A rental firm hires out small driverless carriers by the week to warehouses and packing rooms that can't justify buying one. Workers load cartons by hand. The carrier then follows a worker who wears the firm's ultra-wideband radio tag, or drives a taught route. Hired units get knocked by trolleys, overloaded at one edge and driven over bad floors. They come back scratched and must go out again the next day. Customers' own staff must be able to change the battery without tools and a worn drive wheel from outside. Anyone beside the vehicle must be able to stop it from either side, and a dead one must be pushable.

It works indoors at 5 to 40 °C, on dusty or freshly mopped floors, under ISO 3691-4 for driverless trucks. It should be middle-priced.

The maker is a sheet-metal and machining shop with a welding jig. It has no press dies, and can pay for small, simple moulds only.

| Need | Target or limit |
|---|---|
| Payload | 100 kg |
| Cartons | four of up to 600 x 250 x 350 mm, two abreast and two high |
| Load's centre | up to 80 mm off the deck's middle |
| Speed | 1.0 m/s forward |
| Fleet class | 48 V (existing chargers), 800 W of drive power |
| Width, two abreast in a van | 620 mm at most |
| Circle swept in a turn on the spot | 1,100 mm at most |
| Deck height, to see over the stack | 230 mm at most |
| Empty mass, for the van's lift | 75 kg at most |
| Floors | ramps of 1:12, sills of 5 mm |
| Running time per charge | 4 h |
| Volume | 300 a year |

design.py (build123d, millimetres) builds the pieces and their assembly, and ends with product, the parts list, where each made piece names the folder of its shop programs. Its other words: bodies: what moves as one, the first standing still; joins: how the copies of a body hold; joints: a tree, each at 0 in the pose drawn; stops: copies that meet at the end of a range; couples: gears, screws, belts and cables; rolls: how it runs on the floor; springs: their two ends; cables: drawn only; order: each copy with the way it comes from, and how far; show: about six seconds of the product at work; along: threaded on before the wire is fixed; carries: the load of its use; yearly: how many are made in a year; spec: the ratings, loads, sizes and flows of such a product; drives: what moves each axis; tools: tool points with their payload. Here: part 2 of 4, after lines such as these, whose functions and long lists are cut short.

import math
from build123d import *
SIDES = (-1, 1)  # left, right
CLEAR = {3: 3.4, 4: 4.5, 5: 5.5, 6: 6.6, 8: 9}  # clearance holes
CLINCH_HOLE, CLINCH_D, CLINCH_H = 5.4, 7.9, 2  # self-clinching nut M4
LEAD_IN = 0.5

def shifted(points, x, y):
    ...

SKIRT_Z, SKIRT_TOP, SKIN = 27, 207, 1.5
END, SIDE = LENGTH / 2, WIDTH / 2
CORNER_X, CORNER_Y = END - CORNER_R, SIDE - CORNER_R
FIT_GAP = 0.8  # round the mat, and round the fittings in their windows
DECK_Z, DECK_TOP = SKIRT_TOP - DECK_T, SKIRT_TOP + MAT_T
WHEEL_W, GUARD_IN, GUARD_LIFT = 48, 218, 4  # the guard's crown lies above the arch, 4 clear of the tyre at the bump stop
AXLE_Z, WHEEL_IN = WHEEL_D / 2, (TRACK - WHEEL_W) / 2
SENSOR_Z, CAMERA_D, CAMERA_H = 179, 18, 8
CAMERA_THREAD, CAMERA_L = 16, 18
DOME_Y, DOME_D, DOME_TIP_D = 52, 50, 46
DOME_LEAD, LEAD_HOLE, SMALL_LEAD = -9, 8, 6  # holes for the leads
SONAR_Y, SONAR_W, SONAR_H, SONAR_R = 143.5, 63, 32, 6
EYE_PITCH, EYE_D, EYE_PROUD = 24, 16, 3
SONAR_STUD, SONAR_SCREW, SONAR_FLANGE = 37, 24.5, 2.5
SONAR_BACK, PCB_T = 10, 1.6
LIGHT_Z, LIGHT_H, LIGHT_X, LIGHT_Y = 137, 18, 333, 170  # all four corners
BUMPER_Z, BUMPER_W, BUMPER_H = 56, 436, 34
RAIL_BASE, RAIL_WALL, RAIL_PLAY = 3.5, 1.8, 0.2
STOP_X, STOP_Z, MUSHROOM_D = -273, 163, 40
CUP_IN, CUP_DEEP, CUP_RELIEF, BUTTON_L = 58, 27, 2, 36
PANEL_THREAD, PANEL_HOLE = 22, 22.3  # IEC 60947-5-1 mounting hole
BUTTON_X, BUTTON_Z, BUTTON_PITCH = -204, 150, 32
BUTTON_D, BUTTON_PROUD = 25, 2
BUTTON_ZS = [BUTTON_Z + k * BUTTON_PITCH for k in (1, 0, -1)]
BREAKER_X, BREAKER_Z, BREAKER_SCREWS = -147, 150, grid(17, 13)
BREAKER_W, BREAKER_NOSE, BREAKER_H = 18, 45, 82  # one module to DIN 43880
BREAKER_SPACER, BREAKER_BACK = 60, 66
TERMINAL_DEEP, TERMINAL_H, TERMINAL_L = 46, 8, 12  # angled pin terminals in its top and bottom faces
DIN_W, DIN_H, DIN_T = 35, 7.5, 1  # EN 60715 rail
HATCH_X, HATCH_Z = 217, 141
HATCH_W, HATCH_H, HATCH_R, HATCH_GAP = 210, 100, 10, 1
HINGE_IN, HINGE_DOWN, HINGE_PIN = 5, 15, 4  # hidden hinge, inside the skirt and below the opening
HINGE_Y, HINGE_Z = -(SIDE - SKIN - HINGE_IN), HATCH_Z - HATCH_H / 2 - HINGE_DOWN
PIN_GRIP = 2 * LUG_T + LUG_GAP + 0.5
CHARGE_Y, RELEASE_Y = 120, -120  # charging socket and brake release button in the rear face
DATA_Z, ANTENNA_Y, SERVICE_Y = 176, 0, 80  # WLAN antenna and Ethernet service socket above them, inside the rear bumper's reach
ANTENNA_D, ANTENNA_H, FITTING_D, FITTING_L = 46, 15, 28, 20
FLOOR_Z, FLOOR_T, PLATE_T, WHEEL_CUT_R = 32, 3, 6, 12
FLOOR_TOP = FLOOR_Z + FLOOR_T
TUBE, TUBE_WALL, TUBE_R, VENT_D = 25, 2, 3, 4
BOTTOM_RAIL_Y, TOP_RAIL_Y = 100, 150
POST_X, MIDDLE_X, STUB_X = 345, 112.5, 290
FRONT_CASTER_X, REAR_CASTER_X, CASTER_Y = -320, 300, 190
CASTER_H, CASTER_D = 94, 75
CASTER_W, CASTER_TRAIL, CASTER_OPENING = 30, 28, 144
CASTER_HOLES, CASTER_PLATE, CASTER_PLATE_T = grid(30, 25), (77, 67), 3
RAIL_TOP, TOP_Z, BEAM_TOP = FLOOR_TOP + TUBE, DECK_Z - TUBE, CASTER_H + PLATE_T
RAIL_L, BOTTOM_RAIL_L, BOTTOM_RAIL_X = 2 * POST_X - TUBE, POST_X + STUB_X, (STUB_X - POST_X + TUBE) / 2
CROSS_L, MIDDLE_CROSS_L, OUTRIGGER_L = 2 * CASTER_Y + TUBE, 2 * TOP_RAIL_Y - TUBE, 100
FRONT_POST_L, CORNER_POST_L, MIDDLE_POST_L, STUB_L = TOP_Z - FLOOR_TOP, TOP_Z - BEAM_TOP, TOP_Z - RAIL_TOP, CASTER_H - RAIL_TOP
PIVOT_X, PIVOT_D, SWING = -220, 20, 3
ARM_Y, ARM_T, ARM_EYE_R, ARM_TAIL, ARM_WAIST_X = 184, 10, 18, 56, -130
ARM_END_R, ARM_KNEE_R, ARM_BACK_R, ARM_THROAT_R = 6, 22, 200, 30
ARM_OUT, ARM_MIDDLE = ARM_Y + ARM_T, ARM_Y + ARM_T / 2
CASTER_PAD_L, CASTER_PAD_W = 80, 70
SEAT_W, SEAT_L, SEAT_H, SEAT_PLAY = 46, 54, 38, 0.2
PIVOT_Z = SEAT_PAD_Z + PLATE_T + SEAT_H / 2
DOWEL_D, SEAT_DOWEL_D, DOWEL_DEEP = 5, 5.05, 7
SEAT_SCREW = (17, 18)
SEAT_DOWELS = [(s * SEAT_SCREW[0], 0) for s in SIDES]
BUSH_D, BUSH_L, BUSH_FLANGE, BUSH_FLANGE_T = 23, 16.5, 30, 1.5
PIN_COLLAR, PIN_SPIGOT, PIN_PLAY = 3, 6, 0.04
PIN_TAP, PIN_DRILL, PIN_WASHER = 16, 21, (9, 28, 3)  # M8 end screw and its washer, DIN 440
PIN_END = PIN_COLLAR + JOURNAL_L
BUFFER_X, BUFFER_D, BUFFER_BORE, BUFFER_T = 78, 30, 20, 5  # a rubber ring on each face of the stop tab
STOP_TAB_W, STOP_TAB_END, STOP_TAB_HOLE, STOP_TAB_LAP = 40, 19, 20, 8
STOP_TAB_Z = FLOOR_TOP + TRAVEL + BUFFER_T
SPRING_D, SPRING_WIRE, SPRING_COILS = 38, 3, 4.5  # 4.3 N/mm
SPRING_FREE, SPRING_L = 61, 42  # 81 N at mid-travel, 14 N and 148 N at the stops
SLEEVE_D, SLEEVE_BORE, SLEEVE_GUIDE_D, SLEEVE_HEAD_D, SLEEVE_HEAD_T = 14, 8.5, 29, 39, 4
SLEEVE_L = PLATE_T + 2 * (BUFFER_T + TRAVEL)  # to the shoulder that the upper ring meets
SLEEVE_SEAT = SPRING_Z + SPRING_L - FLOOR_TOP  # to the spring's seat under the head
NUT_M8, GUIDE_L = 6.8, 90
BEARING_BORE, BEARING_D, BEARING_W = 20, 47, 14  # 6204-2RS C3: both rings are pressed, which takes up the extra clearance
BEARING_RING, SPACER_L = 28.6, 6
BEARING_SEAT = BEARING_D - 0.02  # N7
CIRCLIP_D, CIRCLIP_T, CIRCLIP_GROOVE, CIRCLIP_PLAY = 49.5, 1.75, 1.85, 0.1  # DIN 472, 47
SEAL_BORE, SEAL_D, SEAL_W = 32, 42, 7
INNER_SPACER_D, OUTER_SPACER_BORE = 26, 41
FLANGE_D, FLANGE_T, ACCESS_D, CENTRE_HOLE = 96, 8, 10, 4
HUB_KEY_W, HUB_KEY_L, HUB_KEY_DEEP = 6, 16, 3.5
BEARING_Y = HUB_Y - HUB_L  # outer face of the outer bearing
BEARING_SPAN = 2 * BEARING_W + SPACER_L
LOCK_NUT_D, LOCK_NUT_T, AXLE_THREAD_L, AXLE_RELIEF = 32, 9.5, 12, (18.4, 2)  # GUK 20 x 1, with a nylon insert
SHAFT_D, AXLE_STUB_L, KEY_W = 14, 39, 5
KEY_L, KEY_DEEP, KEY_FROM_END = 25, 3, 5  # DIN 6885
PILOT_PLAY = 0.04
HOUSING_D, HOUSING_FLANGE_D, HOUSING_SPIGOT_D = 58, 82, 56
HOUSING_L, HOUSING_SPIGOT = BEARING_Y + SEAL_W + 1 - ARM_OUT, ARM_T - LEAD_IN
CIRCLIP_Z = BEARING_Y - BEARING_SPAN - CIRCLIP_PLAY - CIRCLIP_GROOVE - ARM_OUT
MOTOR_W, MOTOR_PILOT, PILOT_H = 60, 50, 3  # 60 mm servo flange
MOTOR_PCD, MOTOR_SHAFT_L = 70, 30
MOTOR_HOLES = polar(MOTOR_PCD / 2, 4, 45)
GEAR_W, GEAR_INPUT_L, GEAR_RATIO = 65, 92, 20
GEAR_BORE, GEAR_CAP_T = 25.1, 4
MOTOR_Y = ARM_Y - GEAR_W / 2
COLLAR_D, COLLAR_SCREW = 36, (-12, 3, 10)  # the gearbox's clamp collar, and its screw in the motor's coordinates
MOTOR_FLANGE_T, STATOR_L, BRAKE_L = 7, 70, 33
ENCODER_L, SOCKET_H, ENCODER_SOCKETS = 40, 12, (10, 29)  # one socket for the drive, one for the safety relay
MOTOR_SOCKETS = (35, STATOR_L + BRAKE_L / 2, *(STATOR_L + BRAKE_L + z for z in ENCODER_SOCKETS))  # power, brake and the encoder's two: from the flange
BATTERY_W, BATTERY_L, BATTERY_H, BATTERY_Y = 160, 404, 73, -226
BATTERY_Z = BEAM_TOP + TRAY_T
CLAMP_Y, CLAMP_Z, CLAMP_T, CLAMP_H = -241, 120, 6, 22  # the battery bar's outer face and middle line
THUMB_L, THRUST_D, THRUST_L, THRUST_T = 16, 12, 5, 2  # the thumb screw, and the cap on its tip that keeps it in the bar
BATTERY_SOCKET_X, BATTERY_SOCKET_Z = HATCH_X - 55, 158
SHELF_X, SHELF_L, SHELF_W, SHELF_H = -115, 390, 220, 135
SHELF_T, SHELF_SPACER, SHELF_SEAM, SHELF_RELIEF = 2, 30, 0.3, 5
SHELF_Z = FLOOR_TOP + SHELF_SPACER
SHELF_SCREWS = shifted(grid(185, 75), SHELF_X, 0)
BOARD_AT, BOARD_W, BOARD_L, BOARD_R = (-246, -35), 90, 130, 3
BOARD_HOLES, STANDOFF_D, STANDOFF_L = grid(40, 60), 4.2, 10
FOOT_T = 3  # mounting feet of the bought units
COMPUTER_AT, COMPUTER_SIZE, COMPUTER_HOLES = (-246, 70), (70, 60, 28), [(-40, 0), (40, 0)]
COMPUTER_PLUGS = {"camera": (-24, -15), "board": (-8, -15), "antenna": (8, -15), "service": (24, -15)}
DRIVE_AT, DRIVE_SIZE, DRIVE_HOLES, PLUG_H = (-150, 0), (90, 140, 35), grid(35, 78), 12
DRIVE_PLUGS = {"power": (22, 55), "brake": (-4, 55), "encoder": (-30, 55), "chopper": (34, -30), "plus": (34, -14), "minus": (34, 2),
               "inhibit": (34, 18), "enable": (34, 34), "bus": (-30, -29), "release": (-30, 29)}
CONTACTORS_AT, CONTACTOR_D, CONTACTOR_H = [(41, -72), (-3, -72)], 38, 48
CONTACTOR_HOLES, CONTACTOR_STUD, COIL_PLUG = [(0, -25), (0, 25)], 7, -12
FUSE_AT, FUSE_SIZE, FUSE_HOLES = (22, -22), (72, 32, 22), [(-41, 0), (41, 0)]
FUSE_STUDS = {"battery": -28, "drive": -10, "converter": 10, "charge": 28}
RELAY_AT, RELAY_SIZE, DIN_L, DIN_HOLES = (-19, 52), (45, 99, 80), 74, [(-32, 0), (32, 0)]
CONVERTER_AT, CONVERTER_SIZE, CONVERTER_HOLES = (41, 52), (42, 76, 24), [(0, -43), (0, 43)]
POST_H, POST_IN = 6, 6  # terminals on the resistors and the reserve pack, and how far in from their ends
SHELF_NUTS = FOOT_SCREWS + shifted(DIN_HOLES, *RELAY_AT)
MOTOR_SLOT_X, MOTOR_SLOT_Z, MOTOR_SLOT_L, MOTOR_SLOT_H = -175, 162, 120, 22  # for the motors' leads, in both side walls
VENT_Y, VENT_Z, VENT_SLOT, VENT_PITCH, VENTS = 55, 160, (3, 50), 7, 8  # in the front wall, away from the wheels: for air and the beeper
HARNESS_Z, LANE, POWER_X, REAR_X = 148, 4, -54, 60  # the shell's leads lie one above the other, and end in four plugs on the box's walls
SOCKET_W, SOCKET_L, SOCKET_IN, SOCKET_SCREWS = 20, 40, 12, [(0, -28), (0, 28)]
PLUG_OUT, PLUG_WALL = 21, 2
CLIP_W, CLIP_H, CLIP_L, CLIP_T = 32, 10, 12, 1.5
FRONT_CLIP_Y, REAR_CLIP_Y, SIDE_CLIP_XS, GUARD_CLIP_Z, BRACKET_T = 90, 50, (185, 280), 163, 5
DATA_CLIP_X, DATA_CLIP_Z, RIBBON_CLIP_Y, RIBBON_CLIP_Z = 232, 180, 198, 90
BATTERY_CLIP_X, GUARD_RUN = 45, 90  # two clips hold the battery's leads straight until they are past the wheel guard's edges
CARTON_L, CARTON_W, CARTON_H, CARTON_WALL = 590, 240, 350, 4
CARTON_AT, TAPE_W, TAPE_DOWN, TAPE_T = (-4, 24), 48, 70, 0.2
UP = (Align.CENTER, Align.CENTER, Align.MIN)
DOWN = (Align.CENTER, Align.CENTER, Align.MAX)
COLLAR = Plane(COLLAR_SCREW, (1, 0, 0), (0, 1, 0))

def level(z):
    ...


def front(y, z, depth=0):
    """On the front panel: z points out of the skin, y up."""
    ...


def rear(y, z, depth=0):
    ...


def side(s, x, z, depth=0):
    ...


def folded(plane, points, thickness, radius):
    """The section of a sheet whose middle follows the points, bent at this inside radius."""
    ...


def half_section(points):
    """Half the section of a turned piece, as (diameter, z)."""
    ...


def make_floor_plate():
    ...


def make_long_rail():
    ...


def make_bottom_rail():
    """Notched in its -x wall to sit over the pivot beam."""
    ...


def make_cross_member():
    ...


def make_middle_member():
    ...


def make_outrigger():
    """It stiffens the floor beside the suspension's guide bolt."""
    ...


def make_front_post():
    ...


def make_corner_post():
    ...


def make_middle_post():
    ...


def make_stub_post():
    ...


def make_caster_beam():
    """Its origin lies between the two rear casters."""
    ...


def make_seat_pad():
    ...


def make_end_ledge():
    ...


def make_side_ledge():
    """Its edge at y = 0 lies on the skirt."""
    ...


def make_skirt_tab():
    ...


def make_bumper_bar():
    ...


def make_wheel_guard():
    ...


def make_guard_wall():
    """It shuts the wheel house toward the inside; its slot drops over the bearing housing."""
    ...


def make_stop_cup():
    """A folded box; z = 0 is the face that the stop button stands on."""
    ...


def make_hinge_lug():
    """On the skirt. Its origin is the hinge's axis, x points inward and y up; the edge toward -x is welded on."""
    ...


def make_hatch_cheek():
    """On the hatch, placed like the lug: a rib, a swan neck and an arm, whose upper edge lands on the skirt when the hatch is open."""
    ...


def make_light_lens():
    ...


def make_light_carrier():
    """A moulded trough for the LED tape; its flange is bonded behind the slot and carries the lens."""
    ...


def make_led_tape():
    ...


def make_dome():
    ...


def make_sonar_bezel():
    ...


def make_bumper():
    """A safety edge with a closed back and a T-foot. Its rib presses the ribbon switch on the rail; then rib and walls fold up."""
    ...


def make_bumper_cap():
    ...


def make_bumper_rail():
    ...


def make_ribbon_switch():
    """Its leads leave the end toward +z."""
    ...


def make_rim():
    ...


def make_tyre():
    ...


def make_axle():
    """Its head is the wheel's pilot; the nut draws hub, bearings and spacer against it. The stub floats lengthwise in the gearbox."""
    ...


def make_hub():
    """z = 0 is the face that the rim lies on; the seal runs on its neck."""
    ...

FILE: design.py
def make_bearing_housing():
    """z = 0 is the flange's face on the swing arm. The bearings lie between its shoulder and a circlip."""
    c, foot, seat, spigot = LEAD_IN, -HOUSING_SPIGOT, BEARING_Y - ARM_OUT, HOUSING_SPIGOT_D - PILOT_PLAY
    with BuildPart() as part:
        revolve(half_section([(MOTOR_PILOT + 2 * c, foot), (spigot - 2 * c, foot), (spigot, foot + c), (spigot, 0), (HOUSING_FLANGE_D, 0),
                              (HOUSING_FLANGE_D, FLANGE_T - c), (HOUSING_FLANGE_D - 2 * c, FLANGE_T), (HOUSING_D, FLANGE_T), (HOUSING_D, HOUSING_L - 2 * c),
                              (HOUSING_D - 4 * c, HOUSING_L), (SEAL_D + 2 * c, HOUSING_L), (SEAL_D, HOUSING_L - c), (SEAL_D, seat), (BEARING_SEAT, seat),
                              (BEARING_SEAT, foot + PILOT_H + 2 * c), (BEARING_SEAT + 2 * c, foot + PILOT_H + c), (MOTOR_PILOT, foot + PILOT_H + c),
                              (MOTOR_PILOT, foot + c)]), Axis.Z)
        with Locations((0, 0, CIRCLIP_Z)):
            Cylinder(CIRCLIP_D / 2, CIRCLIP_GROOVE, align=UP, mode=Mode.SUBTRACT)
        with Locations(*MOTOR_HOLES):
            Hole(CLEAR[5] / 2)
    return part.part


def ring(bore, outside, length, edge=0):
    with BuildPart() as part:
        Cylinder(outside / 2, length, align=UP)
        if edge:
            chamfer(part.edges().filter_by(GeomType.CIRCLE), edge)
        Hole(bore / 2)
    return part.part


def make_inner_spacer():
    return ring(BEARING_BORE + 0.2, INNER_SPACER_D, SPACER_L)


def make_outer_spacer():
    return ring(OUTER_SPACER_BORE, BEARING_D - 0.2, SPACER_L)


def make_swing_arm():
    """A rocker; its origin is the axle. The caster pad is welded under its nose, the stop tab on its tail."""
    pivot, boss = (PIVOT_X, PIVOT_Z - AXLE_Z), (0, 0, HOUSING_FLANGE_D / 2)
    pad, tab, tail = BEAM_TOP - AXLE_Z, STOP_TAB_Z - AXLE_Z, ARM_TAIL - ARM_END_R
    circles = [(FRONT_CASTER_X - 30, pad + ARM_END_R, ARM_END_R), (FRONT_CASTER_X + 60, pad + 5, ARM_KNEE_R),
               (ARM_WAIST_X, pad + ARM_BACK_R, -ARM_BACK_R), boss, (tail, tab + 18, ARM_END_R), (tail, tab + 3, ARM_END_R), boss,
               (*pivot, ARM_EYE_R), (FRONT_CASTER_X + 45, pad - ARM_THROAT_R, -ARM_THROAT_R)]  # a negative radius is a hollow
    normals = []
    for (x0, y0, r0), (x1, y1, r1) in zip(circles, circles[1:] + circles[:1]):  # the common tangents, clockwise
        angle = math.atan2(y1 - y0, x1 - x0) + math.acos((r0 - r1) / math.hypot(x1 - x0, y1 - y0))
        normals.append(Vector(math.cos(angle), math.sin(angle)))
    with BuildPart() as part:
        with BuildSketch():
            with BuildLine():
                for k, (x, y, r) in enumerate(circles):
                    before, after, (nx, ny, nr) = normals[k - 1], normals[k], circles[(k + 1) % len(circles)]
                    TangentArc(Vector(x, y) + before * r, Vector(x, y) + after * r, tangent=(before.Y, -before.X))
                    Line(Vector(x, y) + after * r, Vector(nx, ny) + after * nr)
            make_face()
            Circle(HOUSING_SPIGOT_D / 2, mode=Mode.SUBTRACT)
            with Locations(*MOTOR_HOLES):
                Circle(CLEAR[5] / 2, mode=Mode.SUBTRACT)
            with Locations(pivot):
                Circle(PIVOT_D / 2, mode=Mode.SUBTRACT)
        extrude(amount=ARM_T / 2, both=True)
    return part.part


def make_caster_pad():
    with BuildPart() as part:
        with BuildSketch():
            RectangleRounded(CASTER_PAD_L, CASTER_PAD_W, 8)
            with Locations(*CASTER_HOLES):
                Circle(6 / 2, mode=Mode.SUBTRACT)  # M6
        extrude(amount=PLATE_T)
    return part.part


def make_stop_tab():
    start = ARM_TAIL - STOP_TAB_LAP - BUFFER_X
    with BuildPart() as part:
        with BuildSketch() as sketch:
            with Locations((start, 0)):
                Rectangle(STOP_TAB_END - start, STOP_TAB_W, align=(Align.MIN, Align.CENTER))
                fillet(sketch.vertices().group_by(Axis.X)[-1], 12)
                Rectangle(2 * STOP_TAB_LAP, ARM_T + 0.2, mode=Mode.SUBTRACT)
            Circle(STOP_TAB_HOLE / 2, mode=Mode.SUBTRACT)
        extrude(amount=PLATE_T)
    return part.part


def make_pivot_seat():
    """Its origin is the middle of the pivot's axis, which runs along y."""
    with BuildPart() as part:
        Box(SEAT_W, SEAT_L, SEAT_H)
        with Locations(Plane.XZ.offset(SEAT_L / 2), Plane.XZ.reverse().offset(SEAT_L / 2)):
            CounterSinkHole(BUSH_D / 2, BUSH_D / 2 + LEAD_IN, counter_sink_angle=90)
        with GridLocations(2 * SEAT_SCREW[0], 2 * SEAT_SCREW[1], 2, 2):
            Hole(CLEAR[6] / 2)
        with Locations(*[(x, y, -SEAT_H / 2) for x, y in SEAT_DOWELS]):
            Cylinder(SEAT_DOWEL_D / 2, DOWEL_DEEP, align=UP, mode=Mode.SUBTRACT)
    return part.part


def make_pivot_pin():
    """z = 0 is the collar's face on the swing arm; the spigot ends inside the arm's hole, where it is welded all round."""
    c, journal = LEAD_IN, PIVOT_D - PIN_PLAY
    with BuildPart() as part:
        revolve(half_section([(0, -PIN_SPIGOT), (journal - 2 * c, -PIN_SPIGOT), (journal, c - PIN_SPIGOT), (journal, 0), (BUSH_FLANGE, 0), (BUSH_FLANGE, PIN_COLLAR),
                              (journal, PIN_COLLAR), (journal, PIN_END - c), (journal - 2 * c, PIN_END), (8, PIN_END), (8, PIN_END - PIN_TAP),  # M8
                              (6.8, PIN_END - PIN_TAP), (6.8, PIN_END - PIN_DRILL), (0, PIN_END - PIN_DRILL)]), Axis.Z)
    return part.part


def make_stop_sleeve():
    """It is bolted tight on the floor plate, so its lengths alone set the rocker's travel and the spring's preload; z = 0 is its foot."""
    c, top = LEAD_IN, SLEEVE_SEAT + SLEEVE_HEAD_T
    with BuildPart() as part:
        revolve(half_section([(SLEEVE_BORE, 0), (SLEEVE_D - 2 * c, 0), (SLEEVE_D, c), (SLEEVE_D, SLEEVE_L),
                              (SLEEVE_GUIDE_D - 2 * c, SLEEVE_L), (SLEEVE_GUIDE_D, SLEEVE_L + c), (SLEEVE_GUIDE_D, SLEEVE_SEAT),
                              (SLEEVE_HEAD_D, SLEEVE_SEAT), (SLEEVE_HEAD_D, top), (SLEEVE_BORE, top)]), Axis.Z)
    return part.part


def make_suspension_spring():
    """It stands on the stop tab, round the upper rubber ring and the sleeve's guide."""
    return ring(SPRING_D - 2 * SPRING_WIRE, SPRING_D, SPRING_L)


# Electronics

def shelf_side(s, x, z):
    """On the outside of a side wall of the electronics shelf."""
    return side(s, x, z, SIDE - SHELF_W / 2)


def shelf_front(y, z):
    return front(y, z, END + SHELF_X - SHELF_L / 2)


MOTOR_SLOTS = [shelf_side(s, MOTOR_SLOT_X, MOTOR_SLOT_Z) for s in SIDES]
GRILLES = [shelf_front(s * VENT_Y, VENT_Z) for s in SIDES]
CONNECTORS = {"front": shelf_front(0, HARNESS_Z), "rear": shelf_side(1, REAR_X, HARNESS_Z),
              "power": shelf_side(-1, POWER_X, HARNESS_Z), "data": shelf_side(1, POWER_X, HARNESS_Z)}


def socket_openings():
    with BuildSketch() as sketch:
        RectangleRounded(SOCKET_W + FIT_GAP, SOCKET_L + FIT_GAP, 2)
        with Locations(*SOCKET_SCREWS):
            Circle(CLINCH_HOLE / 2)
    return sketch.sketch


def grille():
    with BuildSketch() as sketch:
        with GridLocations(VENT_PITCH, 0, VENTS, 1):
            SlotOverall(VENT_SLOT[1], VENT_SLOT[0], rotation=90)
    return sketch.sketch


def motor_slot(grow=0):
    with BuildSketch() as sketch:
        SlotOverall(MOTOR_SLOT_L + 2 * grow, MOTOR_SLOT_H + 2 * grow)
    return sketch.sketch


def wall_openings():
    return [(CONNECTORS.values(), socket_openings()), (MOTOR_SLOTS, motor_slot()), (GRILLES, grille())]


def make_electronics_shelf():
    """A folded box that keeps spray and swarf off the electrics; the deck is its lid."""
    with BuildPart() as part:
        for plane, span, length in ((Plane.YZ, SHELF_W, SHELF_L), (Plane.XZ, SHELF_L, SHELF_W)):
            wall = (span - SHELF_T) / 2
            section = folded(plane, [(-wall, SHELF_H), (-wall, SHELF_T / 2), (wall, SHELF_T / 2), (wall, SHELF_H)], SHELF_T, SHELF_T)
            extrude(section, amount=length / 2 - SHELF_RELIEF, both=True)
            with BuildSketch(plane):
                with Locations(*[(s * wall, SHELF_RELIEF) for s in SIDES]):
                    Rectangle(SHELF_T, SHELF_H - SHELF_RELIEF, align=(Align.CENTER, Align.MIN))
            extrude(amount=length / 2 - SHELF_T - SHELF_SEAM, both=True)  # above the bends the walls meet edge to edge
        for planes, opening in wall_openings():
            with BuildSketch(*[Plane(p.origin - Vector(SHELF_X, 0, SHELF_Z), p.x_dir, p.z_dir) for p in planes]):
                add(opening)
            extrude(amount=-SHELF_T, mode=Mode.SUBTRACT)
        with Locations(*shifted(SHELF_SCREWS, -SHELF_X, 0)):
            Hole(CLEAR[4] / 2)
        with Locations(*shifted(SHELF_NUTS, -SHELF_X, 0)):
            Hole(CLINCH_HOLE / 2)
        with Locations(*shifted(BOARD_HOLES, BOARD_AT[0] - SHELF_X, BOARD_AT[1])):
            Hole(STANDOFF_D / 2)
    return part.part


def make_control_board():
    with BuildPart() as part:
        with BuildSketch():
            RectangleRounded(BOARD_W, BOARD_L, BOARD_R)
            with Locations(*BOARD_HOLES):
                Circle(3.2 / 2, mode=Mode.SUBTRACT)
        extrude(amount=PCB_T)
    return part.part


# Bought units, by their outsides

def motor_section(length):
    """A length of the motor's case along z, its corners cut back for the flange screws."""
    with BuildPart() as part:
        with BuildSketch():
            RectangleRounded(MOTOR_W, MOTOR_W, 4)
            Rectangle(MOTOR_PCD - 10, MOTOR_PCD - 10, rotation=45, mode=Mode.INTERSECT)
        extrude(amount=-length)
    return part.part


def motor_socket(z, diameter):
    """A keyed round socket with its plug, on top of the motor."""
    with BuildPart() as part:
        with Locations(Plane((0, MOTOR_W / 2, z), (1, 0, 0), (0, 1, 0))):
            Box(diameter + 4, diameter + 4, 3, align=UP)
            Cylinder(diameter / 2, SOCKET_H, align=UP)
    return part.part


def make_motor_stator():
    with BuildPart() as part:
        add(motor_section(STATOR_L))
        with BuildSketch():
            RectangleRounded(MOTOR_W, MOTOR_W, 4)
            with Locations(*MOTOR_HOLES):
                Circle(CLEAR[5] / 2, mode=Mode.SUBTRACT)
        extrude(amount=-MOTOR_FLANGE_T)
        Cylinder(MOTOR_PILOT / 2 - 0.02, PILOT_H, align=UP)
        add(motor_socket(-MOTOR_SOCKETS[0], 16))
        Hole(SHAFT_D / 2 + 0.05)
        with Locations((0, 0, -12)):
            Cylinder(17, STATOR_L - 20, align=DOWN, mode=Mode.SUBTRACT)
    return part.part


def make_motor_brake():
    with BuildPart() as part:
        add(motor_section(BRAKE_L))
        add(motor_socket(-BRAKE_L / 2, 11))
        Hole(SHAFT_D / 2 + 0.05)
        with Locations((0, 0, -14)):
            Cylinder(23, 5, align=DOWN, mode=Mode.SUBTRACT)
    return part.part


def make_motor_encoder():
    with BuildPart() as part:
        add(motor_section(ENCODER_L))
        chamfer(part.edges().group_by(Axis.Z)[0], 2)
        for z in ENCODER_SOCKETS:
            add(motor_socket(-z, 13))
        Cylinder(20, ENCODER_L - 10, align=DOWN, mode=Mode.SUBTRACT)
    return part.part


def make_motor_rotor():
    with BuildPart() as part:
        with Locations((0, 0, MOTOR_SHAFT_L)):
            Cylinder(SHAFT_D / 2, MOTOR_SHAFT_L + STATOR_L + BRAKE_L + 8, align=DOWN)
        chamfer(part.edges().group_by(Axis.Z)[-1], LEAD_IN)
        with Locations((0, 0, -12.5)):
            Cylinder(16.5, STATOR_L - 21, align=DOWN)  # magnets
        with Locations((0, 0, -STATOR_L - 14.5)):
            Cylinder(22, 4, align=DOWN)  # brake disc
        with Locations((0, 0, -STATOR_L - BRAKE_L - 6)):
            Cylinder(17, 2, align=DOWN)  # code disc
        with Locations((SHAFT_D / 2 - 0.5, 0, MOTOR_SHAFT_L - 12)):
            Box(KEY_W, KEY_W, 18)
    return part.part


def make_gearbox_case():
    """Its origin is where the axes cross; the output points along +z, the input along -x."""
    inlet = Plane((-GEAR_INPUT_L, 0, 0), (0, 0, 1), (1, 0, 0))
    with BuildPart() as part:
        Box(GEAR_W, GEAR_W, GEAR_W)
        chamfer(part.edges().filter_by(Axis.Z), 3)
        Cylinder(MOTOR_PILOT / 2 - 0.02, GEAR_W / 2 + PILOT_H, align=UP)
        with BuildSketch(inlet):
            RectangleRounded(MOTOR_W, MOTOR_W, 4)
        extrude(amount=22)
        with Locations(inlet):
            Cylinder(MOTOR_W / 2 - 1, GEAR_INPUT_L - GEAR_W / 2, align=UP)  # planetary stage
            Cylinder(MOTOR_PILOT / 2, PILOT_H + 0.5, align=UP, mode=Mode.SUBTRACT)
            Cylinder(COLLAR_D / 2 + 1, 17, align=UP, mode=Mode.SUBTRACT)
            Cylinder(13.05, GEAR_INPUT_L, align=UP, mode=Mode.SUBTRACT)
            with Locations(*MOTOR_HOLES):
                Cylinder(5 / 2, 12, align=UP, mode=Mode.SUBTRACT)
        with Locations(*[Plane((COLLAR_SCREW[2] - GEAR_INPUT_L, 0, -s * COLLAR_SCREW[0]), (1, 0, 0), (0, s, 0)) for s in SIDES]):
            Cylinder(4, GEAR_W, align=UP, mode=Mode.SUBTRACT)  # for the key that tightens the collar
        with Locations((0, 0, -21)):
            Cylinder(27, 35, align=UP, mode=Mode.SUBTRACT)
        Hole(GEAR_BORE / 2)
        with Locations(*[(x, y, GEAR_W / 2) for x, y in MOTOR_HOLES]):
            Cylinder(5 / 2, 14, align=DOWN, mode=Mode.SUBTRACT)
    return part.part


def keyed_bore(depth):
    with BuildPart() as part:
        with BuildSketch():
            Circle(SHAFT_D / 2)
            Rectangle(SHAFT_D / 2 + KEY_W - KEY_DEEP + 0.3, KEY_W, align=(Align.MIN, Align.CENTER))
        extrude(amount=depth)
    return part.part


def make_gearbox_output():
    with BuildPart() as part:
        top, back = GEAR_W / 2 + PILOT_H, GEAR_CAP_T + 1 - GEAR_W / 2
        revolve(half_section([(0, back), (25, back), (25, -20.9), (52, -20.9), (52, -16), (44, -13), (25, -13),
                              (25, 10), (32, 10), (32, 13.9), (25, 13.9), (25, top), (0, top)]), Axis.Z)
        with Locations((0, 0, back)):
            add(keyed_bore(top - back), mode=Mode.SUBTRACT)
    return part.part


def make_circlip():
    with BuildPart() as part:
        add(ring(OUTER_SPACER_BORE, CIRCLIP_D, CIRCLIP_T))
        Box(CIRCLIP_D, 12, 2 * CIRCLIP_T, align=(Align.MIN, Align.CENTER, Align.CENTER), mode=Mode.SUBTRACT)
    return part.part


def make_gearbox_cap():
    with BuildPart() as part:
        revolve(half_section([(0, -1.5), (GEAR_BORE + 4, -1.5), (GEAR_BORE + 4, 0), (GEAR_BORE + 0.8, 0), (GEAR_BORE + 0.8, GEAR_CAP_T),
                              (GEAR_BORE - 3, GEAR_CAP_T), (GEAR_BORE - 3, 0), (0, 0)]), Axis.Z)
    return part.part


def make_gearbox_input():
    """In the motor's coordinates."""
    with BuildPart() as part:
        tip = GEAR_INPUT_L - 15
        revolve(half_section([(0, 4), (COLLAR_D, 4), (COLLAR_D, 16), (26, 16), (26, tip - 12), (24, tip - 12), (24, tip - 6), (17, tip), (0, tip)]), Axis.Z)
        add(keyed_bore(MOTOR_SHAFT_L + 1), mode=Mode.SUBTRACT)
        Box(COLLAR_D, 1, MOTOR_SHAFT_L, align=(Align.MAX, Align.CENTER, Align.MIN), mode=Mode.SUBTRACT)  # slit
        with Locations(COLLAR):
            Hole(4 / 2)
            with Locations((0, 0, -COLLAR_SCREW[1])):
                Cylinder(CLEAR[4] / 2, COLLAR_D, align=UP, mode=Mode.SUBTRACT)
            Cylinder(3.75, COLLAR_D, align=UP, mode=Mode.SUBTRACT)
    return part.part


def parallel_key(length, width):
    with BuildPart() as part:
        with BuildSketch(Plane.YZ):
            SlotOverall(length, width, rotation=90)
        extrude(amount=width)
    return part.part


def make_lock_nut():
    with BuildPart() as part:
        add(ring(BEARING_BORE, LOCK_NUT_D, LOCK_NUT_T))
        chamfer(part.edges().group_by(Axis.Z)[0].sort_by(SortBy.RADIUS)[-1], 2.5)  # the end that holds the insert
        chamfer(part.edges().group_by(Axis.Z)[-1].sort_by(SortBy.RADIUS)[-1], 2.5)
        with PolarLocations(LOCK_NUT_D / 2, 4):
            Box(4, 4, 2 * LOCK_NUT_T, mode=Mode.SUBTRACT)
    return part.part


def make_shaft_seal():
    with BuildPart() as part:
        revolve(half_section([(SEAL_D + 0.3, 0), (SEAL_D + 0.3, SEAL_W), (SEAL_BORE + 1, SEAL_W), (SEAL_BORE, 2.5), (SEAL_BORE + 3, 1.5),
                              (SEAL_BORE + 3, SEAL_W - 2), (SEAL_D - 3, SEAL_W - 2), (SEAL_D - 3, 0)]), Axis.Z)
    return part.part


def make_pivot_bush():
    with BuildPart() as part:
        revolve(half_section([(PIVOT_D + 0.04, BUSH_FLANGE_T), (BUSH_FLANGE, BUSH_FLANGE_T), (BUSH_FLANGE, 0), (BUSH_D + 0.06, 0),
                              (BUSH_D + 0.06, BUSH_FLANGE_T - BUSH_L), (PIVOT_D + 0.04, BUSH_FLANGE_T - BUSH_L)]), Axis.Z)
    return part.part


def make_caster_plate():
    """z = 0 is the mounting face."""
    with BuildPart() as part:
        with BuildSketch():
            RectangleRounded(*CASTER_PLATE, 8)
            with Locations(*CASTER_HOLES):
                Circle(CLEAR[6] / 2, mode=Mode.SUBTRACT)
        extrude(amount=-CASTER_PLATE_T)
        Cylinder(27, 10, align=DOWN)  # ball race
        Cylinder(6, 13, align=DOWN)  # king pin
    return part.part


def make_caster_fork():
    axle, crown = CASTER_D / 2 - CASTER_H, -10.1
    with BuildPart() as part:
        with BuildSketch(Plane.XZ):
            Polygon((-20, crown), (CASTER_TRAIL - 8, axle - 6), (CASTER_TRAIL + 10, axle), (CASTER_TRAIL + 6, crown - 12), (22, crown), align=None)
            with Locations((CASTER_TRAIL, axle)):
                Circle(11)
        extrude(amount=CASTER_W / 2 + 3.5, both=True)
        with Locations((0, 0, crown - 3)):
            Box(4 * CASTER_D, CASTER_W + 1, CASTER_H, align=DOWN, mode=Mode.SUBTRACT)
        with Locations((0, 0, crown)):
            Cylinder(29, 3, align=DOWN)
            Cylinder(6.05, 3, align=DOWN, mode=Mode.SUBTRACT)
        with Locations(Plane.XZ.shift_origin((CASTER_TRAIL, 0, axle))):
            Cylinder(5, CASTER_W + 9)  # riveted axle
    return part.part


def make_caster_wheel():
    with BuildPart() as part:
        Cylinder(CASTER_D / 2, CASTER_W)
        fillet(part.edges().filter_by(GeomType.CIRCLE), 4)
        with BuildSketch(level(CASTER_W / 2), level(-CASTER_W / 2)):
            Circle(27)
            Circle(13, mode=Mode.SUBTRACT)
        extrude(amount=5, both=True, mode=Mode.SUBTRACT)
        Hole(5.05)
    return part.part


def panel_body(head_d, head_h, thread, length):
    """A round panel fitting: its head, its thread, and a socket behind."""
    with BuildPart() as part:
        Cylinder(head_d / 2, head_h, align=UP)
        chamfer(part.edges().group_by(Axis.Z)[-1], 1)
        Cylinder(thread / 2, 12, align=DOWN)
        Cylinder(thread / 2 - 1, length - 5, align=DOWN)
        Box(thread / 2, thread / 2, length, align=DOWN)
    return part.part


def make_stop_body():
    with BuildPart() as part:
        add(panel_body(29, 10, PANEL_THREAD, BUTTON_L))
        with Locations((0, 0, 2)):
            Cylinder(8.05, 10, align=UP, mode=Mode.SUBTRACT)
    return part.part


def make_mushroom():
    top = CUP_DEEP + SKIN + 1
    with BuildPart() as part:
        with BuildSketch(Plane.XZ) as sketch:
            with BuildLine():
                Polyline((0, top), (0, 2), (8, 2), (8, top - 11), (MUSHROOM_D / 2, top - 9), (MUSHROOM_D / 2, top - 4))
                TangentArc((0, top), (MUSHROOM_D / 2, top - 4), tangent=(1, 0))
            make_face()
            fillet(sketch.vertices().group_by(Axis.X)[-1], 2)
        revolve(axis=Axis.Z)
    return part.part


def make_button_body():
    with BuildPart() as part:
        add(panel_body(BUTTON_D, BUTTON_PROUD, PANEL_THREAD, BUTTON_L))
        add(make_button_ring(), mode=Mode.SUBTRACT)
    return part.part


def make_button_ring():
    return ring(12, 21, BUTTON_PROUD)


def make_camera():
    with BuildPart() as part:
        add(panel_body(CAMERA_D, CAMERA_H, CAMERA_THREAD, CAMERA_L))
        with Locations((0, 0, CAMERA_H)):
            Cylinder(5, 2, mode=Mode.SUBTRACT)
    return part.part


def make_charge_socket():
    """Its contacts are sleeves, sunk in the insulator."""
    with BuildPart() as part:
        add(panel_body(FITTING_D, BUTTON_PROUD, PANEL_THREAD, FITTING_L))
        with Locations((0, 0, BUTTON_PROUD)):
            Cylinder(9, 10, align=DOWN, mode=Mode.SUBTRACT)
            Cylinder(7.5, 10, align=DOWN)
            with Locations((0, 7.5)):
                Box(3, 3, 10, align=DOWN, mode=Mode.SUBTRACT)  # keyway
            with PolarLocations(4, 3, -90):
                Cylinder(1.3, 10, align=DOWN, mode=Mode.SUBTRACT)
    return part.part


def make_release_switch():
    with BuildPart() as part:
        add(panel_body(FITTING_D, 8, PANEL_THREAD, BUTTON_L))
        with Locations((0, 0, 4)):
            Cylinder(11, 4, align=UP, mode=Mode.SUBTRACT)
            Cylinder(10, 1, align=UP)
    return part.part


def make_antenna():
    """A low puck that has the skirt for its ground plane."""
    with BuildPart() as part:
        add(panel_body(ANTENNA_D, 3, PANEL_THREAD, FITTING_L))
        Cylinder(ANTENNA_D / 2 - 1.5, ANTENNA_H, align=UP)
        fillet(part.edges().group_by(Axis.Z)[-1], 6)
    return part.part


def make_service_socket():
    with BuildPart() as part:
        add(panel_body(FITTING_D, BUTTON_PROUD, PANEL_THREAD, FITTING_L))
        with BuildSketch(level(BUTTON_PROUD)):
            Rectangle(11.9, 6.9)
            Rectangle(6.2, 6, align=(Align.CENTER, Align.MAX))  # for the plug's latch
        extrude(amount=-13, mode=Mode.SUBTRACT)
    return part.part


def make_wall_socket():
    """z = 0 is the wall's outer face."""
    with BuildPart() as part:
        with BuildSketch():
            RectangleRounded(SOCKET_W + 8, 2 * SOCKET_SCREWS[-1][1] + 12, 3)
            with Locations(*SOCKET_SCREWS):
                Circle(CLEAR[4] / 2, mode=Mode.SUBTRACT)
        extrude(amount=FOOT_T)
        with BuildSketch():
            RectangleRounded(SOCKET_W, SOCKET_L, 2)
        extrude(amount=SOCKET_IN, both=True)
    return part.part


def make_wall_plug():
    with BuildPart() as part:
        with BuildSketch(level(FOOT_T)):
            RectangleRounded(SOCKET_W + 2 * PLUG_WALL, SOCKET_L + 2 * PLUG_WALL, 2 + PLUG_WALL)
        extrude(amount=PLUG_OUT - FOOT_T)
        with Locations((0, 0, FOOT_T + 2)):
            Box(SOCKET_W + 4 * PLUG_WALL, 12, SOCKET_IN, align=UP)  # a latch on each side
        with BuildSketch():
            RectangleRounded(SOCKET_W + 0.2, SOCKET_L + 0.2, 2)
        extrude(amount=SOCKET_IN, mode=Mode.SUBTRACT)
    return part.part


def make_slot_grommet():
    with BuildPart() as part:
        extrude(motor_slot(3), amount=1.5)
        extrude(motor_slot(), amount=-SHELF_T)
        extrude(level(-SHELF_T) * motor_slot(3), amount=-1.5)
        extrude(motor_slot(-2), amount=2 * SHELF_T, both=True, mode=Mode.SUBTRACT)
    return part.part


def make_grommet():
    lip = LEAD_HOLE + 3
    with BuildPart() as part:
        revolve(half_section([(3.4, 1.2), (lip - 1, 1.2), (lip, 0), (LEAD_HOLE, 0), (LEAD_HOLE, -SKIN),
                              (lip, -SKIN), (lip - 1, -SKIN - 1.2), (3.4, -SKIN - 1.2)]), Axis.Z)
    return part.part


def make_lead_sleeve():
    """It lines the hole through skirt and rail; z = 0 is the skin."""
    back = -SKIN - 1.5
    with BuildPart() as part:
        revolve(half_section([(4, RAIL_BASE), (LEAD_HOLE + 0.4, RAIL_BASE), (LEAD_HOLE + 0.4, -SKIN), (LEAD_HOLE + 3, -SKIN), (LEAD_HOLE + 3, back), (4, back)]), Axis.Z)
    return part.part

def make_sonar_module():
    with BuildPart() as part:
        with BuildSketch(level(-SONAR_BACK)):
            RectangleRounded(2 * SONAR_SCREW + 8, 24, 2)
            with GridLocations(2 * SONAR_SCREW, 0, 2, 1):
                Circle(CLEAR[3] / 2, mode=Mode.SUBTRACT)
        extrude(amount=-PCB_T)
        with Locations((0, -7, -SONAR_BACK - PCB_T)):
            Box(12, 8, 6, align=DOWN)  # socket
    return part.part


def make_sonar_eye():
    with BuildPart() as part:
        Cylinder(EYE_D / 2, SONAR_BACK + EYE_PROUD, align=UP)
        chamfer(part.edges().group_by(Axis.Z)[-1], 0.8)
        with Locations((0, 0, SONAR_BACK + EYE_PROUD)):
            Cone(2, 5.5, 1.5, align=DOWN, mode=Mode.SUBTRACT)
    return part.part


def make_ranging_module():
    with BuildPart() as part:
        Box(22, 26, PCB_T, align=DOWN)
        with Locations((0, 4, -PCB_T)):
            Box(13, 14, 2, align=DOWN)
        with Locations((0, DOME_LEAD, -PCB_T)):
            Box(9, 5, 4, align=DOWN)  # socket
    return part.part


def make_breaker():
    """With the angled pin terminals of its two leads, which are clamped in it on the bench."""
    seat = -SKIN - BREAKER_SPACER
    with BuildPart() as part:
        with Locations((0, 0, 2)):
            Box(BREAKER_W, BREAKER_NOSE, 18, align=DOWN)
        with Locations((0, 0, -16)):
            Box(BREAKER_W, BREAKER_H, BREAKER_BACK - 16, align=DOWN)
        with Locations(*[(-TERMINAL_H / 2, s * (BREAKER_H + TERMINAL_H) / 2, -TERMINAL_DEEP) for s in SIDES]):
            Box(TERMINAL_L + TERMINAL_H / 2, TERMINAL_H, TERMINAL_H, align=(Align.MIN, Align.CENTER, Align.CENTER))
        with Locations(Plane.YZ.shift_origin((0, -10, -2))):
            Cylinder(9, BREAKER_W - 2)
            Cylinder(9, 8, mode=Mode.SUBTRACT)
        with Locations((0, 0, seat)):
            Box(BREAKER_W, DIN_W + 0.2, DIN_T + 0.1, align=DOWN, mode=Mode.SUBTRACT)
            Box(BREAKER_W, DIN_W - 3, 10, align=DOWN, mode=Mode.SUBTRACT)
    return part.part


def make_breaker_toggle():
    with BuildPart() as part:
        with Locations(Plane.YZ.shift_origin((0, -10, -2))):
            Cylinder(9, 8)
            Box(15, 4.5, 8, rotation=(0, 0, 125), align=(Align.MIN, Align.CENTER, Align.CENTER))
    return part.part


def make_battery():
    with BuildPart() as part:
        Box(BATTERY_W, BATTERY_L, BATTERY_H, align=(Align.CENTER, Align.MIN, Align.MIN))
        fillet(part.edges(), 4)
        with Locations((BATTERY_SOCKET_X - HATCH_X, 0, BATTERY_SOCKET_Z - BATTERY_Z)):
            Box(36, 16, 22, align=(Align.CENTER, Align.MAX, Align.CENTER))  # keyed plug
        with Locations((25, 0, BATTERY_SOCKET_Z - BATTERY_Z)):
            Box(90, 22, 10, align=(Align.CENTER, Align.MAX, Align.CENTER))  # handle
            Box(76, 16, 10, align=(Align.CENTER, Align.MAX, Align.CENTER), mode=Mode.SUBTRACT)
    return part.part


def footed(size, holes):
    """A unit's case on a foot plate with its screw holes."""
    with BuildPart() as part:
        with BuildSketch():
            RectangleRounded(max(size[0], 2 * holes[-1][0] + 10), max(size[1], 2 * holes[-1][1] + 10), 3)
            with Locations(*holes):
                Circle(CLEAR[4] / 2, mode=Mode.SUBTRACT)
        extrude(amount=FOOT_T)
        with BuildSketch():
            RectangleRounded(size[0], size[1], 3)
        extrude(amount=size[2])
    return part.part


def make_servo_drive():
    with BuildPart() as part:
        add(footed(DRIVE_SIZE, DRIVE_HOLES))
        with Locations((0, 0, DRIVE_SIZE[2])):
            with GridLocations(6, 0, 8, 1):
                Box(3.5, 76, 8, align=DOWN, mode=Mode.SUBTRACT)  # cooling fins
            for name, (x, y) in DRIVE_PLUGS.items():
                with Locations(*([(x, s * y) for s in SIDES] if name in ("power", "brake", "encoder") else [(x, y)])):
                    Box(14, 14, PLUG_H, align=UP)
    return part.part


def make_computer():
    with BuildPart() as part:
        add(footed(COMPUTER_SIZE, COMPUTER_HOLES))
        with Locations((0, 10, COMPUTER_SIZE[2])):
            with GridLocations(6, 0, 10, 1):
                Box(3.5, 30, 6, align=DOWN, mode=Mode.SUBTRACT)
        with Locations(*[(x, y, COMPUTER_SIZE[2]) for x, y in COMPUTER_PLUGS.values()]):
            Box(14, 8, 4, align=UP)  # sockets
    return part.part


def make_contactor():
    with BuildPart() as part:
        with BuildSketch():
            SlotOverall(2 * CONTACTOR_HOLES[-1][1] + 10, 16, rotation=90)
            with Locations(*CONTACTOR_HOLES):
                Circle(CLEAR[4] / 2, mode=Mode.SUBTRACT)
        extrude(amount=FOOT_T)
        Cylinder(CONTACTOR_D / 2, CONTACTOR_H, align=UP)
        with Locations((0, 0, CONTACTOR_H)):
            with GridLocations(2 * CONTACTOR_STUD, 0, 2, 1):
                Cylinder(4, 8, align=UP)  # main terminals
            with Locations((0, COIL_PLUG)):
                Box(10, 6, 8, align=UP)  # coil socket
    return part.part


def make_fuse_block():
    with BuildPart() as part:
        add(footed(FUSE_SIZE, FUSE_HOLES))
        with Locations(*[(x, s * 9, FUSE_SIZE[2]) for x in FUSE_STUDS.values() for s in SIDES]):
            Cylinder(4, 6, align=UP)
    return part.part


def make_converter():
    with BuildPart() as part:
        add(footed(CONVERTER_SIZE, CONVERTER_HOLES))
        with Locations((0, 0, CONVERTER_SIZE[2])):
            with GridLocations(6, 0, 6, 1):
                Box(3.5, 40, 6, align=DOWN, mode=Mode.SUBTRACT)
            with GridLocations(0, 60, 1, 2):
                Box(30, 10, 8, align=UP)  # plug-in terminals
    return part.part


def two_pole_unit(size, holes):
    """A resistor or the reserve pack, with a terminal at each end."""
    with BuildPart() as part:
        add(footed(size, holes))
        with Locations(*[(0, s * (size[1] / 2 - POST_IN), size[2]) for s in SIDES]):
            Box(8, 6, POST_H, align=UP)
    return part.part


def make_din_rail():
    with BuildPart() as part:
        section = folded(Plane.YZ, [(-DIN_W / 2, DIN_H - 0.5), (-13, DIN_H - 0.5), (-13, 0.5), (13, 0.5), (13, DIN_H - 0.5), (DIN_W / 2, DIN_H - 0.5)], 1, 0.5)
        extrude(section, amount=DIN_L / 2, both=True)
        with Locations(*DIN_HOLES):
            Hole(CLEAR[4] / 2)
    return part.part


def din_unit(thick, *tiers):
    """A case of stacked (length, height) tiers whose foot grips the DIN rail at z = 0."""
    with BuildPart() as part:
        for length, height in tiers:
            with Locations((0, 0, -4)):
                Box(thick, length, height + 4, align=UP)
        Box(thick, DIN_W, DIN_T, align=DOWN, mode=Mode.SUBTRACT)
        Box(thick, DIN_W - 1.2, 4, align=DOWN, mode=Mode.SUBTRACT)
    return part.part


def make_safety_relay():
    thick, long, high = RELAY_SIZE
    return din_unit(thick, (long, high - 30), (long - 28, high - 15), (long - 56, high))  # two tiers of plug-in terminals


def make_end_bracket():
    return din_unit(BRACKET_T, (48, 28))


def make_cable_clip():
    """The leads pass along y."""
    with BuildPart() as part:
        Box(CLIP_W, CLIP_L, CLIP_H, align=UP)
        fillet(part.edges().filter_by(Axis.Y).group_by(Axis.Z)[-1], 2)
        with Locations((0, 0, CLIP_T)):
            Box(CLIP_W - 2 * CLIP_T, CLIP_L, CLIP_H - 2 * CLIP_T, align=UP, mode=Mode.SUBTRACT)
    return part.part


def make_carton():
    with BuildPart() as part:
        Box(CARTON_L, CARTON_W, CARTON_H, align=UP)
        fillet(part.edges(), 3)
        with Locations((0, 0, CARTON_WALL)):
            Box(CARTON_L - 2 * CARTON_WALL, CARTON_W - 2 * CARTON_WALL, CARTON_H - 2 * CARTON_WALL, align=UP, mode=Mode.SUBTRACT)
        with Locations((0, 0, CARTON_H)):
            Box(CARTON_L, 1, 2 * CARTON_WALL + 2, mode=Mode.SUBTRACT)  # where the flaps meet
        add(make_tape(), mode=Mode.SUBTRACT)
    return part.part


def make_tape():
    x, z = (CARTON_L - TAPE_T) / 2, CARTON_H - TAPE_T / 2
    with BuildPart() as part:
        extrude(folded(Plane.XZ, [(-x, z - TAPE_DOWN), (-x, z), (x, z), (x, z - TAPE_DOWN)], TAPE_T, 3 - TAPE_T), amount=TAPE_W / 2, both=True)
    return part.part


# Standard parts

PITCH = {3: 0.5, 4: 0.7, 5: 0.8, 6: 1, 8: 1.25}
HEX_KEY = {3: 2, 4: 2.5, 5: 3, 6: 4, 8: 5}


def hexagon(across_flats, z=0):
    with BuildSketch(level(z)) as sketch:
        RegularPolygon(across_flats / 2, 6, major_radius=False)
    return sketch.sketch


def screw(d, length, head, key=0, key_depth=0):
    """head: its outline from the shank outward and up, as (diameter, z)."""
    with BuildPart() as part:
        revolve(half_section([(0, -length), (d - 0.8, -length), (d, 0.4 - length), *head, (0, head[-1][1])]), Axis.Z)
        if key:
            extrude(hexagon(key, head[-1][1]), amount=-key_depth, mode=Mode.SUBTRACT)
    return part.part


def cap_screw(d, length):  # ISO 4762
    head = {4: 7, 5: 8.5, 6: 10}[d]
    return screw(d, length, [(d, 0), (head, 0), (head, 0.9 * d), (0.9 * head, d)], d - 1, 0.55 * d)


def button_screw(d, length):  # ISO 7380
    head, high = {3: 5.7, 4: 7.6, 6: 10.5, 8: 14}[d], 0.55 * d
    return screw(d, length, [(d, 0), (head, 0), (head, 0.15 * high), (0.9 * head, 0.4 * high), (0.7 * head, 0.75 * high), (0.45 * head, high)], HEX_KEY[d], 0.6 * high)


def countersunk_screw(d, length):  # ISO 10642
    return screw(d, length, [(d, -0.62 * d), (2.24 * d, 0)], HEX_KEY[d], 0.4 * d)


def tapping_screw(d, length):  # pan head
    head, high = 1.9 * d, 0.83 * d
    with BuildPart() as part:
        revolve(half_section([(0, -length), (0.2 * d, -length), (d, 0.8 * d - length), (d, 0), (head, 0), (head, 0.58 * high), (0.66 * head, high), (0, high)]), Axis.Z)
    return part.part


def nut(d, across_flats, height, insert=0):
    with BuildPart() as part:
        extrude(hexagon(across_flats), amount=height)
        if insert:
            Cylinder(0.46 * across_flats, height + insert, align=UP)
        Hole(d / 2)
    return part.part


def make_guide_bolt():  # ISO 4017 M8
    with BuildPart() as part:
        extrude(hexagon(13), amount=5.3)
        Cylinder(4, GUIDE_L, align=DOWN)
    return part.part


def make_thumb_screw():  # DIN 464 M6
    return screw(6, THUMB_L, [(6, 0), (12, 0), (12, 9.5), (23, 10), (24, 10.5), (24, 14.5), (23, 15)])


def make_thrust_cap():
    """z = 0 is the screw's tip."""
    with BuildPart() as part:
        revolve(half_section([(0, -THRUST_T), (THRUST_D, -THRUST_T), (THRUST_D, 0), (9, THRUST_L - THRUST_T), (5.9, THRUST_L - THRUST_T), (5.9, 0), (0, 0)]), Axis.Z)
    return part.part


def make_skirt_screw():  # ISO 7380-2 M4
    return screw(4, 8, [(4, 0), (9.4, 0), (9.4, 0.8), (7, 0.8), (5.6, 1.7), (3.4, 2.2)], HEX_KEY[4], 1.3)


def make_clinch_nut():
    with BuildPart() as part:
        revolve(half_section([(4, -0.9), (CLINCH_HOLE, -0.9), (CLINCH_HOLE, 0), (CLINCH_D, 0), (CLINCH_D, CLINCH_H), (4, CLINCH_H)]), Axis.Z)
    return part.part


def rod(d, length, edge=0):
    with BuildPart() as part:
        Cylinder(d / 2, length, align=UP)
        if edge:
            chamfer(part.edges().filter_by(GeomType.CIRCLE), edge)
    return part.part


def make_hinge_pin():
    return screw(HINGE_PIN, PIN_GRIP + 2.5, [(HINGE_PIN, -PIN_GRIP - 0.65), (3.2, -PIN_GRIP - 0.65),
                                             (3.2, -PIN_GRIP), (HINGE_PIN, -PIN_GRIP), (HINGE_PIN, 0), (7, 0), (7, 1.5)])


def make_e_clip():  # DIN 6799 3.2
    with BuildPart() as part:
        add(ring(3.2, 7, 0.6))
        Box(7, 2.7, 2, align=(Align.MIN, Align.CENTER, Align.CENTER), mode=Mode.SUBTRACT)
    return part.part


# Places

def at(x, y, z, turn=(0, 0, 0)):
    return Location((x, y, z), turn)


FLIP, ALONG_Y = (180, 0, 0), (90, 0, 0)


def on(plane, x=0, y=0, z=0, flip=False):
    return plane.location * at(x, y, z, FLIP if flip else (0, 0, 0))


def axle(s, y, x=0, z=AXLE_Z):
    """On a cross axis, y from the middle, z pointing outboard."""
    return Plane((x, s * y, z), (1, 0, 0), (0, s, 0))


def motor(s, back=0):
    return Plane((-GEAR_INPUT_L - back, s * MOTOR_Y, AXLE_Z), (0, 1, 0), (1, 0, 0))


def corner(sx, sy):
    return Plane((sx * CORNER_X, sy * CORNER_Y, LIGHT_Z), (sx, 0, 0), (0, 0, sx * sy)).location


def bumper(sx, y=0, out=0):
    """sx: -1 at the front, 1 at the rear."""
    return Plane((sx * (END + out), y, BUMPER_Z), (sx, 0, 0), (0, 1, 0)).location


def hinge(s, out):
    """Along the hatch's hinge at one end, out beyond the opening's edge; z points away from the hatch."""
    return Plane((HATCH_X + s * (HATCH_W / 2 + out), HINGE_Y, HINGE_Z), (0, 1, 0), (s, 0, 0)).location


def hinge_plate(s, out):
    return Plane(hinge(s, out).position, (0, 1, 0), (1, 0, 0)).location


HATCH, BREAKER = side(-1, HATCH_X, HATCH_Z), side(-1, BREAKER_X, BREAKER_Z)
STOPS = [side(s, STOP_X, STOP_Z, SKIN + CUP_DEEP) for s in SIDES]
BUTTONS = [side(-1, BUTTON_X, z) for z in BUTTON_ZS]
DOMES, SONARS = ([front(s * y, SENSOR_Z) for s in SIDES] for y in (DOME_Y, SONAR_Y))
CHARGE, RELEASE = rear(CHARGE_Y, LIGHT_Z), rear(RELEASE_Y, LIGHT_Z)
ANTENNA, SERVICE = rear(ANTENNA_Y, DATA_Z), rear(SERVICE_Y, DATA_Z)
CLAMP, THUMB_TIP = side(-1, HATCH_X, CLAMP_Z, SIDE + CLAMP_Y), CLAMP_Y - BATTERY_Y + THRUST_T
EDGES = [front(0, BUMPER_Z), rear(0, BUMPER_Z)]
BEARING_YS = (BEARING_Y - BEARING_W, BEARING_Y - BEARING_SPAN)
CLIPS = [*[Plane((SKIN - END, s * FRONT_CLIP_Y, HARNESS_Z), (0, 0, 1), (1, 0, 0)) for s in SIDES],
         *[Plane((x, SIDE - SKIN, HARNESS_Z), (0, 0, 1), (0, -1, 0)) for x in SIDE_CLIP_XS],
         Plane((END - SKIN, REAR_CLIP_Y, HARNESS_Z), (0, 0, 1), (-1, 0, 0)),
         *[Plane((x, s * (GUARD_IN - SKIN), GUARD_CLIP_Z), (0, 0, 1), (0, -s, 0)) for x, s in ((-BATTERY_CLIP_X, -1), (0, 1))],
         Plane((DATA_CLIP_X, SIDE - SKIN, DATA_CLIP_Z), (0, 0, 1), (0, -1, 0)),
         *[Plane((sx * (END - SKIN), RIBBON_CLIP_Y, RIBBON_CLIP_Z), (0, 1, 0), (-sx, 0, 0)) for sx in SIDES],
         Plane((BATTERY_CLIP_X, SKIN - GUARD_IN, GUARD_CLIP_Z), (0, 0, 1), (0, 1, 0))]
CARTONS = [at(CARTON_AT[0], CARTON_AT[1] + s * (CARTON_W + 1) / 2, DECK_TOP + tier * CARTON_H) for tier in (0, 1) for s in SIDES]

if __name__ == "__main__":
    bottom_rail, long_rail, cross_member, seat_pad = make_bottom_rail(), make_long_rail(), make_cross_member(), make_seat_pad()
    front_post, corner_post, middle_post, stub_post, outrigger = make_front_post(), make_corner_post(), make_middle_post(), make_stub_post(), make_outrigger()
    end_ledge, side_ledge, skirt_tab, wheel_guard, stop_cup = make_end_ledge(), make_side_ledge(), make_skirt_tab(), make_wheel_guard(), make_stop_cup()
    hinge_lug, hatch_cheek, dome, bezel = make_hinge_lug(), make_hatch_cheek(), make_dome(), make_sonar_bezel()
    lens, carrier, led_tape, guard_wall = make_light_lens(), make_light_carrier(), make_led_tape(), make_guard_wall()
    bumper_bar, bumper_rail, bumper_rubber, bumper_cap = make_bumper_bar(), make_bumper_rail(), make_bumper(), make_bumper_cap()
    ribbon, lead_sleeve, wall_socket, wall_plug, slot_grommet = make_ribbon_switch(), make_lead_sleeve(), make_wall_socket(), make_wall_plug(), make_slot_grommet()
    rim, tyre, wheel_axle, hub, housing = make_rim(), make_tyre(), make_axle(), make_hub(), make_bearing_housing()
    inner_spacer, outer_spacer, circlip, lock_nut, seal = make_inner_spacer(), make_outer_spacer(), make_circlip(), make_lock_nut(), make_shaft_seal()
    inner_ring, outer_ring = ring(BEARING_BORE, BEARING_RING, BEARING_W), ring(BEARING_RING + 0.1, BEARING_D, BEARING_W, 0.3)
    hub_key, key = parallel_key(HUB_KEY_L, HUB_KEY_W), parallel_key(KEY_L, KEY_W)
    swing_arm, stop_tab, pivot_seat, pivot_pin, bush = make_swing_arm(), make_stop_tab(), make_pivot_seat(), make_pivot_pin(), make_pivot_bush()
    caster_pad, stop_sleeve, spring, buffer = make_caster_pad(), make_stop_sleeve(), make_suspension_spring(), ring(BUFFER_BORE, BUFFER_D, BUFFER_T)
    stator, brake, encoder, rotor = make_motor_stator(), make_motor_brake(), make_motor_encoder(), make_motor_rotor()
    gear_case, gear_output, gear_input, gear_cap = make_gearbox_case(), make_gearbox_output(), make_gearbox_input(), make_gearbox_cap()
    caster_plate, caster_fork, caster_wheel = make_caster_plate(), make_caster_fork(), make_caster_wheel()
    stop_body, mushroom, button_body, button_ring, contactor = make_stop_body(), make_mushroom(), make_button_body(), make_button_ring(), make_contactor()
    sonar, eye, ranging, carton, tape = make_sonar_module(), make_sonar_eye(), make_ranging_module(), make_carton(), make_tape()
    grommet, cable_clip, end_bracket = make_grommet(), make_cable_clip(), make_end_bracket()
    deck_screw, wheel_screw, skirt_screw, guide_bolt = countersunk_screw(4, 10), countersunk_screw(6, 14), make_skirt_screw(), make_guide_bolt()
    collar_screw, bumper_screw = cap_screw(4, 10), countersunk_screw(4, 10)
    housing_screw, motor_screw, seat_screw = cap_screw(5, 30), cap_screw(5, 16), cap_screw(6, 45)
    m3x6, m4x8, m6x10, m8x16 = button_screw(3, 6), button_screw(4, 8), button_screw(6, 10), button_screw(8, 16)
    tapping, m3_nut, m8_lock_nut = tapping_screw(2.9, 9.5), nut(3, 5.5, 2.4), nut(8, 13, NUT_M8, 2.4)
    panel_nut, clinch_nut, pin_washer = nut(PANEL_THREAD, 25, 3), make_clinch_nut(), ring(*PIN_WASHER)
    dowel, stud, standoff = rod(DOWEL_D, 12, 0.5), rod(3, 10), ring(3, STANDOFF_D, STANDOFF_L)
    shelf_spacer, breaker_spacer = nut(4, 7, SHELF_SPACER), nut(3, 5.5, BREAKER_SPACER)
    hinge_pin, e_clip, nylon_washer = make_hinge_pin(), make_e_clip(), ring(4.3, 9, 0.8)
    vent_down_x, vent_down_y = (0, 90, 0), (90, 0, -90)

    assembly = Compound(children=[
        at(0, 0, FLOOR_Z) * make_floor_plate(),  # Floor plate-1
        *[at(BOTTOM_RAIL_X, s * BOTTOM_RAIL_Y, FLOOR_TOP + TUBE / 2, (0, -90, 0)) * bottom_rail for s in SIDES],  # Bottom rail
        *[at(0, s * TOP_RAIL_Y, TOP_Z + TUBE / 2, vent_down_x) * long_rail for s in SIDES],  # Long rail
        *[at(s * POST_X, 0, TOP_Z + TUBE / 2, vent_down_y) * cross_member for s in SIDES],  # Cross member
        at(MIDDLE_X + TUBE, 0, BEAM_TOP - TUBE / 2, vent_down_y) * cross_member,  # Cross member-3
        at(MIDDLE_X, 0, TOP_Z + TUBE / 2, vent_down_y) * make_middle_member(),  # Middle member-1
        *[at(MIDDLE_X, s * (BOTTOM_RAIL_Y + (TUBE + OUTRIGGER_L) / 2), FLOOR_TOP + TUBE / 2, ALONG_Y) * outrigger for s in SIDES],  # Outrigger
        *[at(POST_X, s * CASTER_Y, BEAM_TOP + CORNER_POST_L / 2) * corner_post for s in SIDES],  # Corner post
        *[at(-POST_X, s * BOTTOM_RAIL_Y, FLOOR_TOP + FRONT_POST_L / 2) * front_post for s in SIDES],  # Front post
        *[at(MIDDLE_X, s * BOTTOM_RAIL_Y, RAIL_TOP + MIDDLE_POST_L / 2) * middle_post for s in SIDES],  # Middle post
        *[at(STUB_X, s * BOTTOM_RAIL_Y, RAIL_TOP + STUB_L / 2) * stub_post for s in SIDES],  # Stub post
        at(REAR_CASTER_X, 0, CASTER_H) * make_caster_beam(),  # Caster beam-1
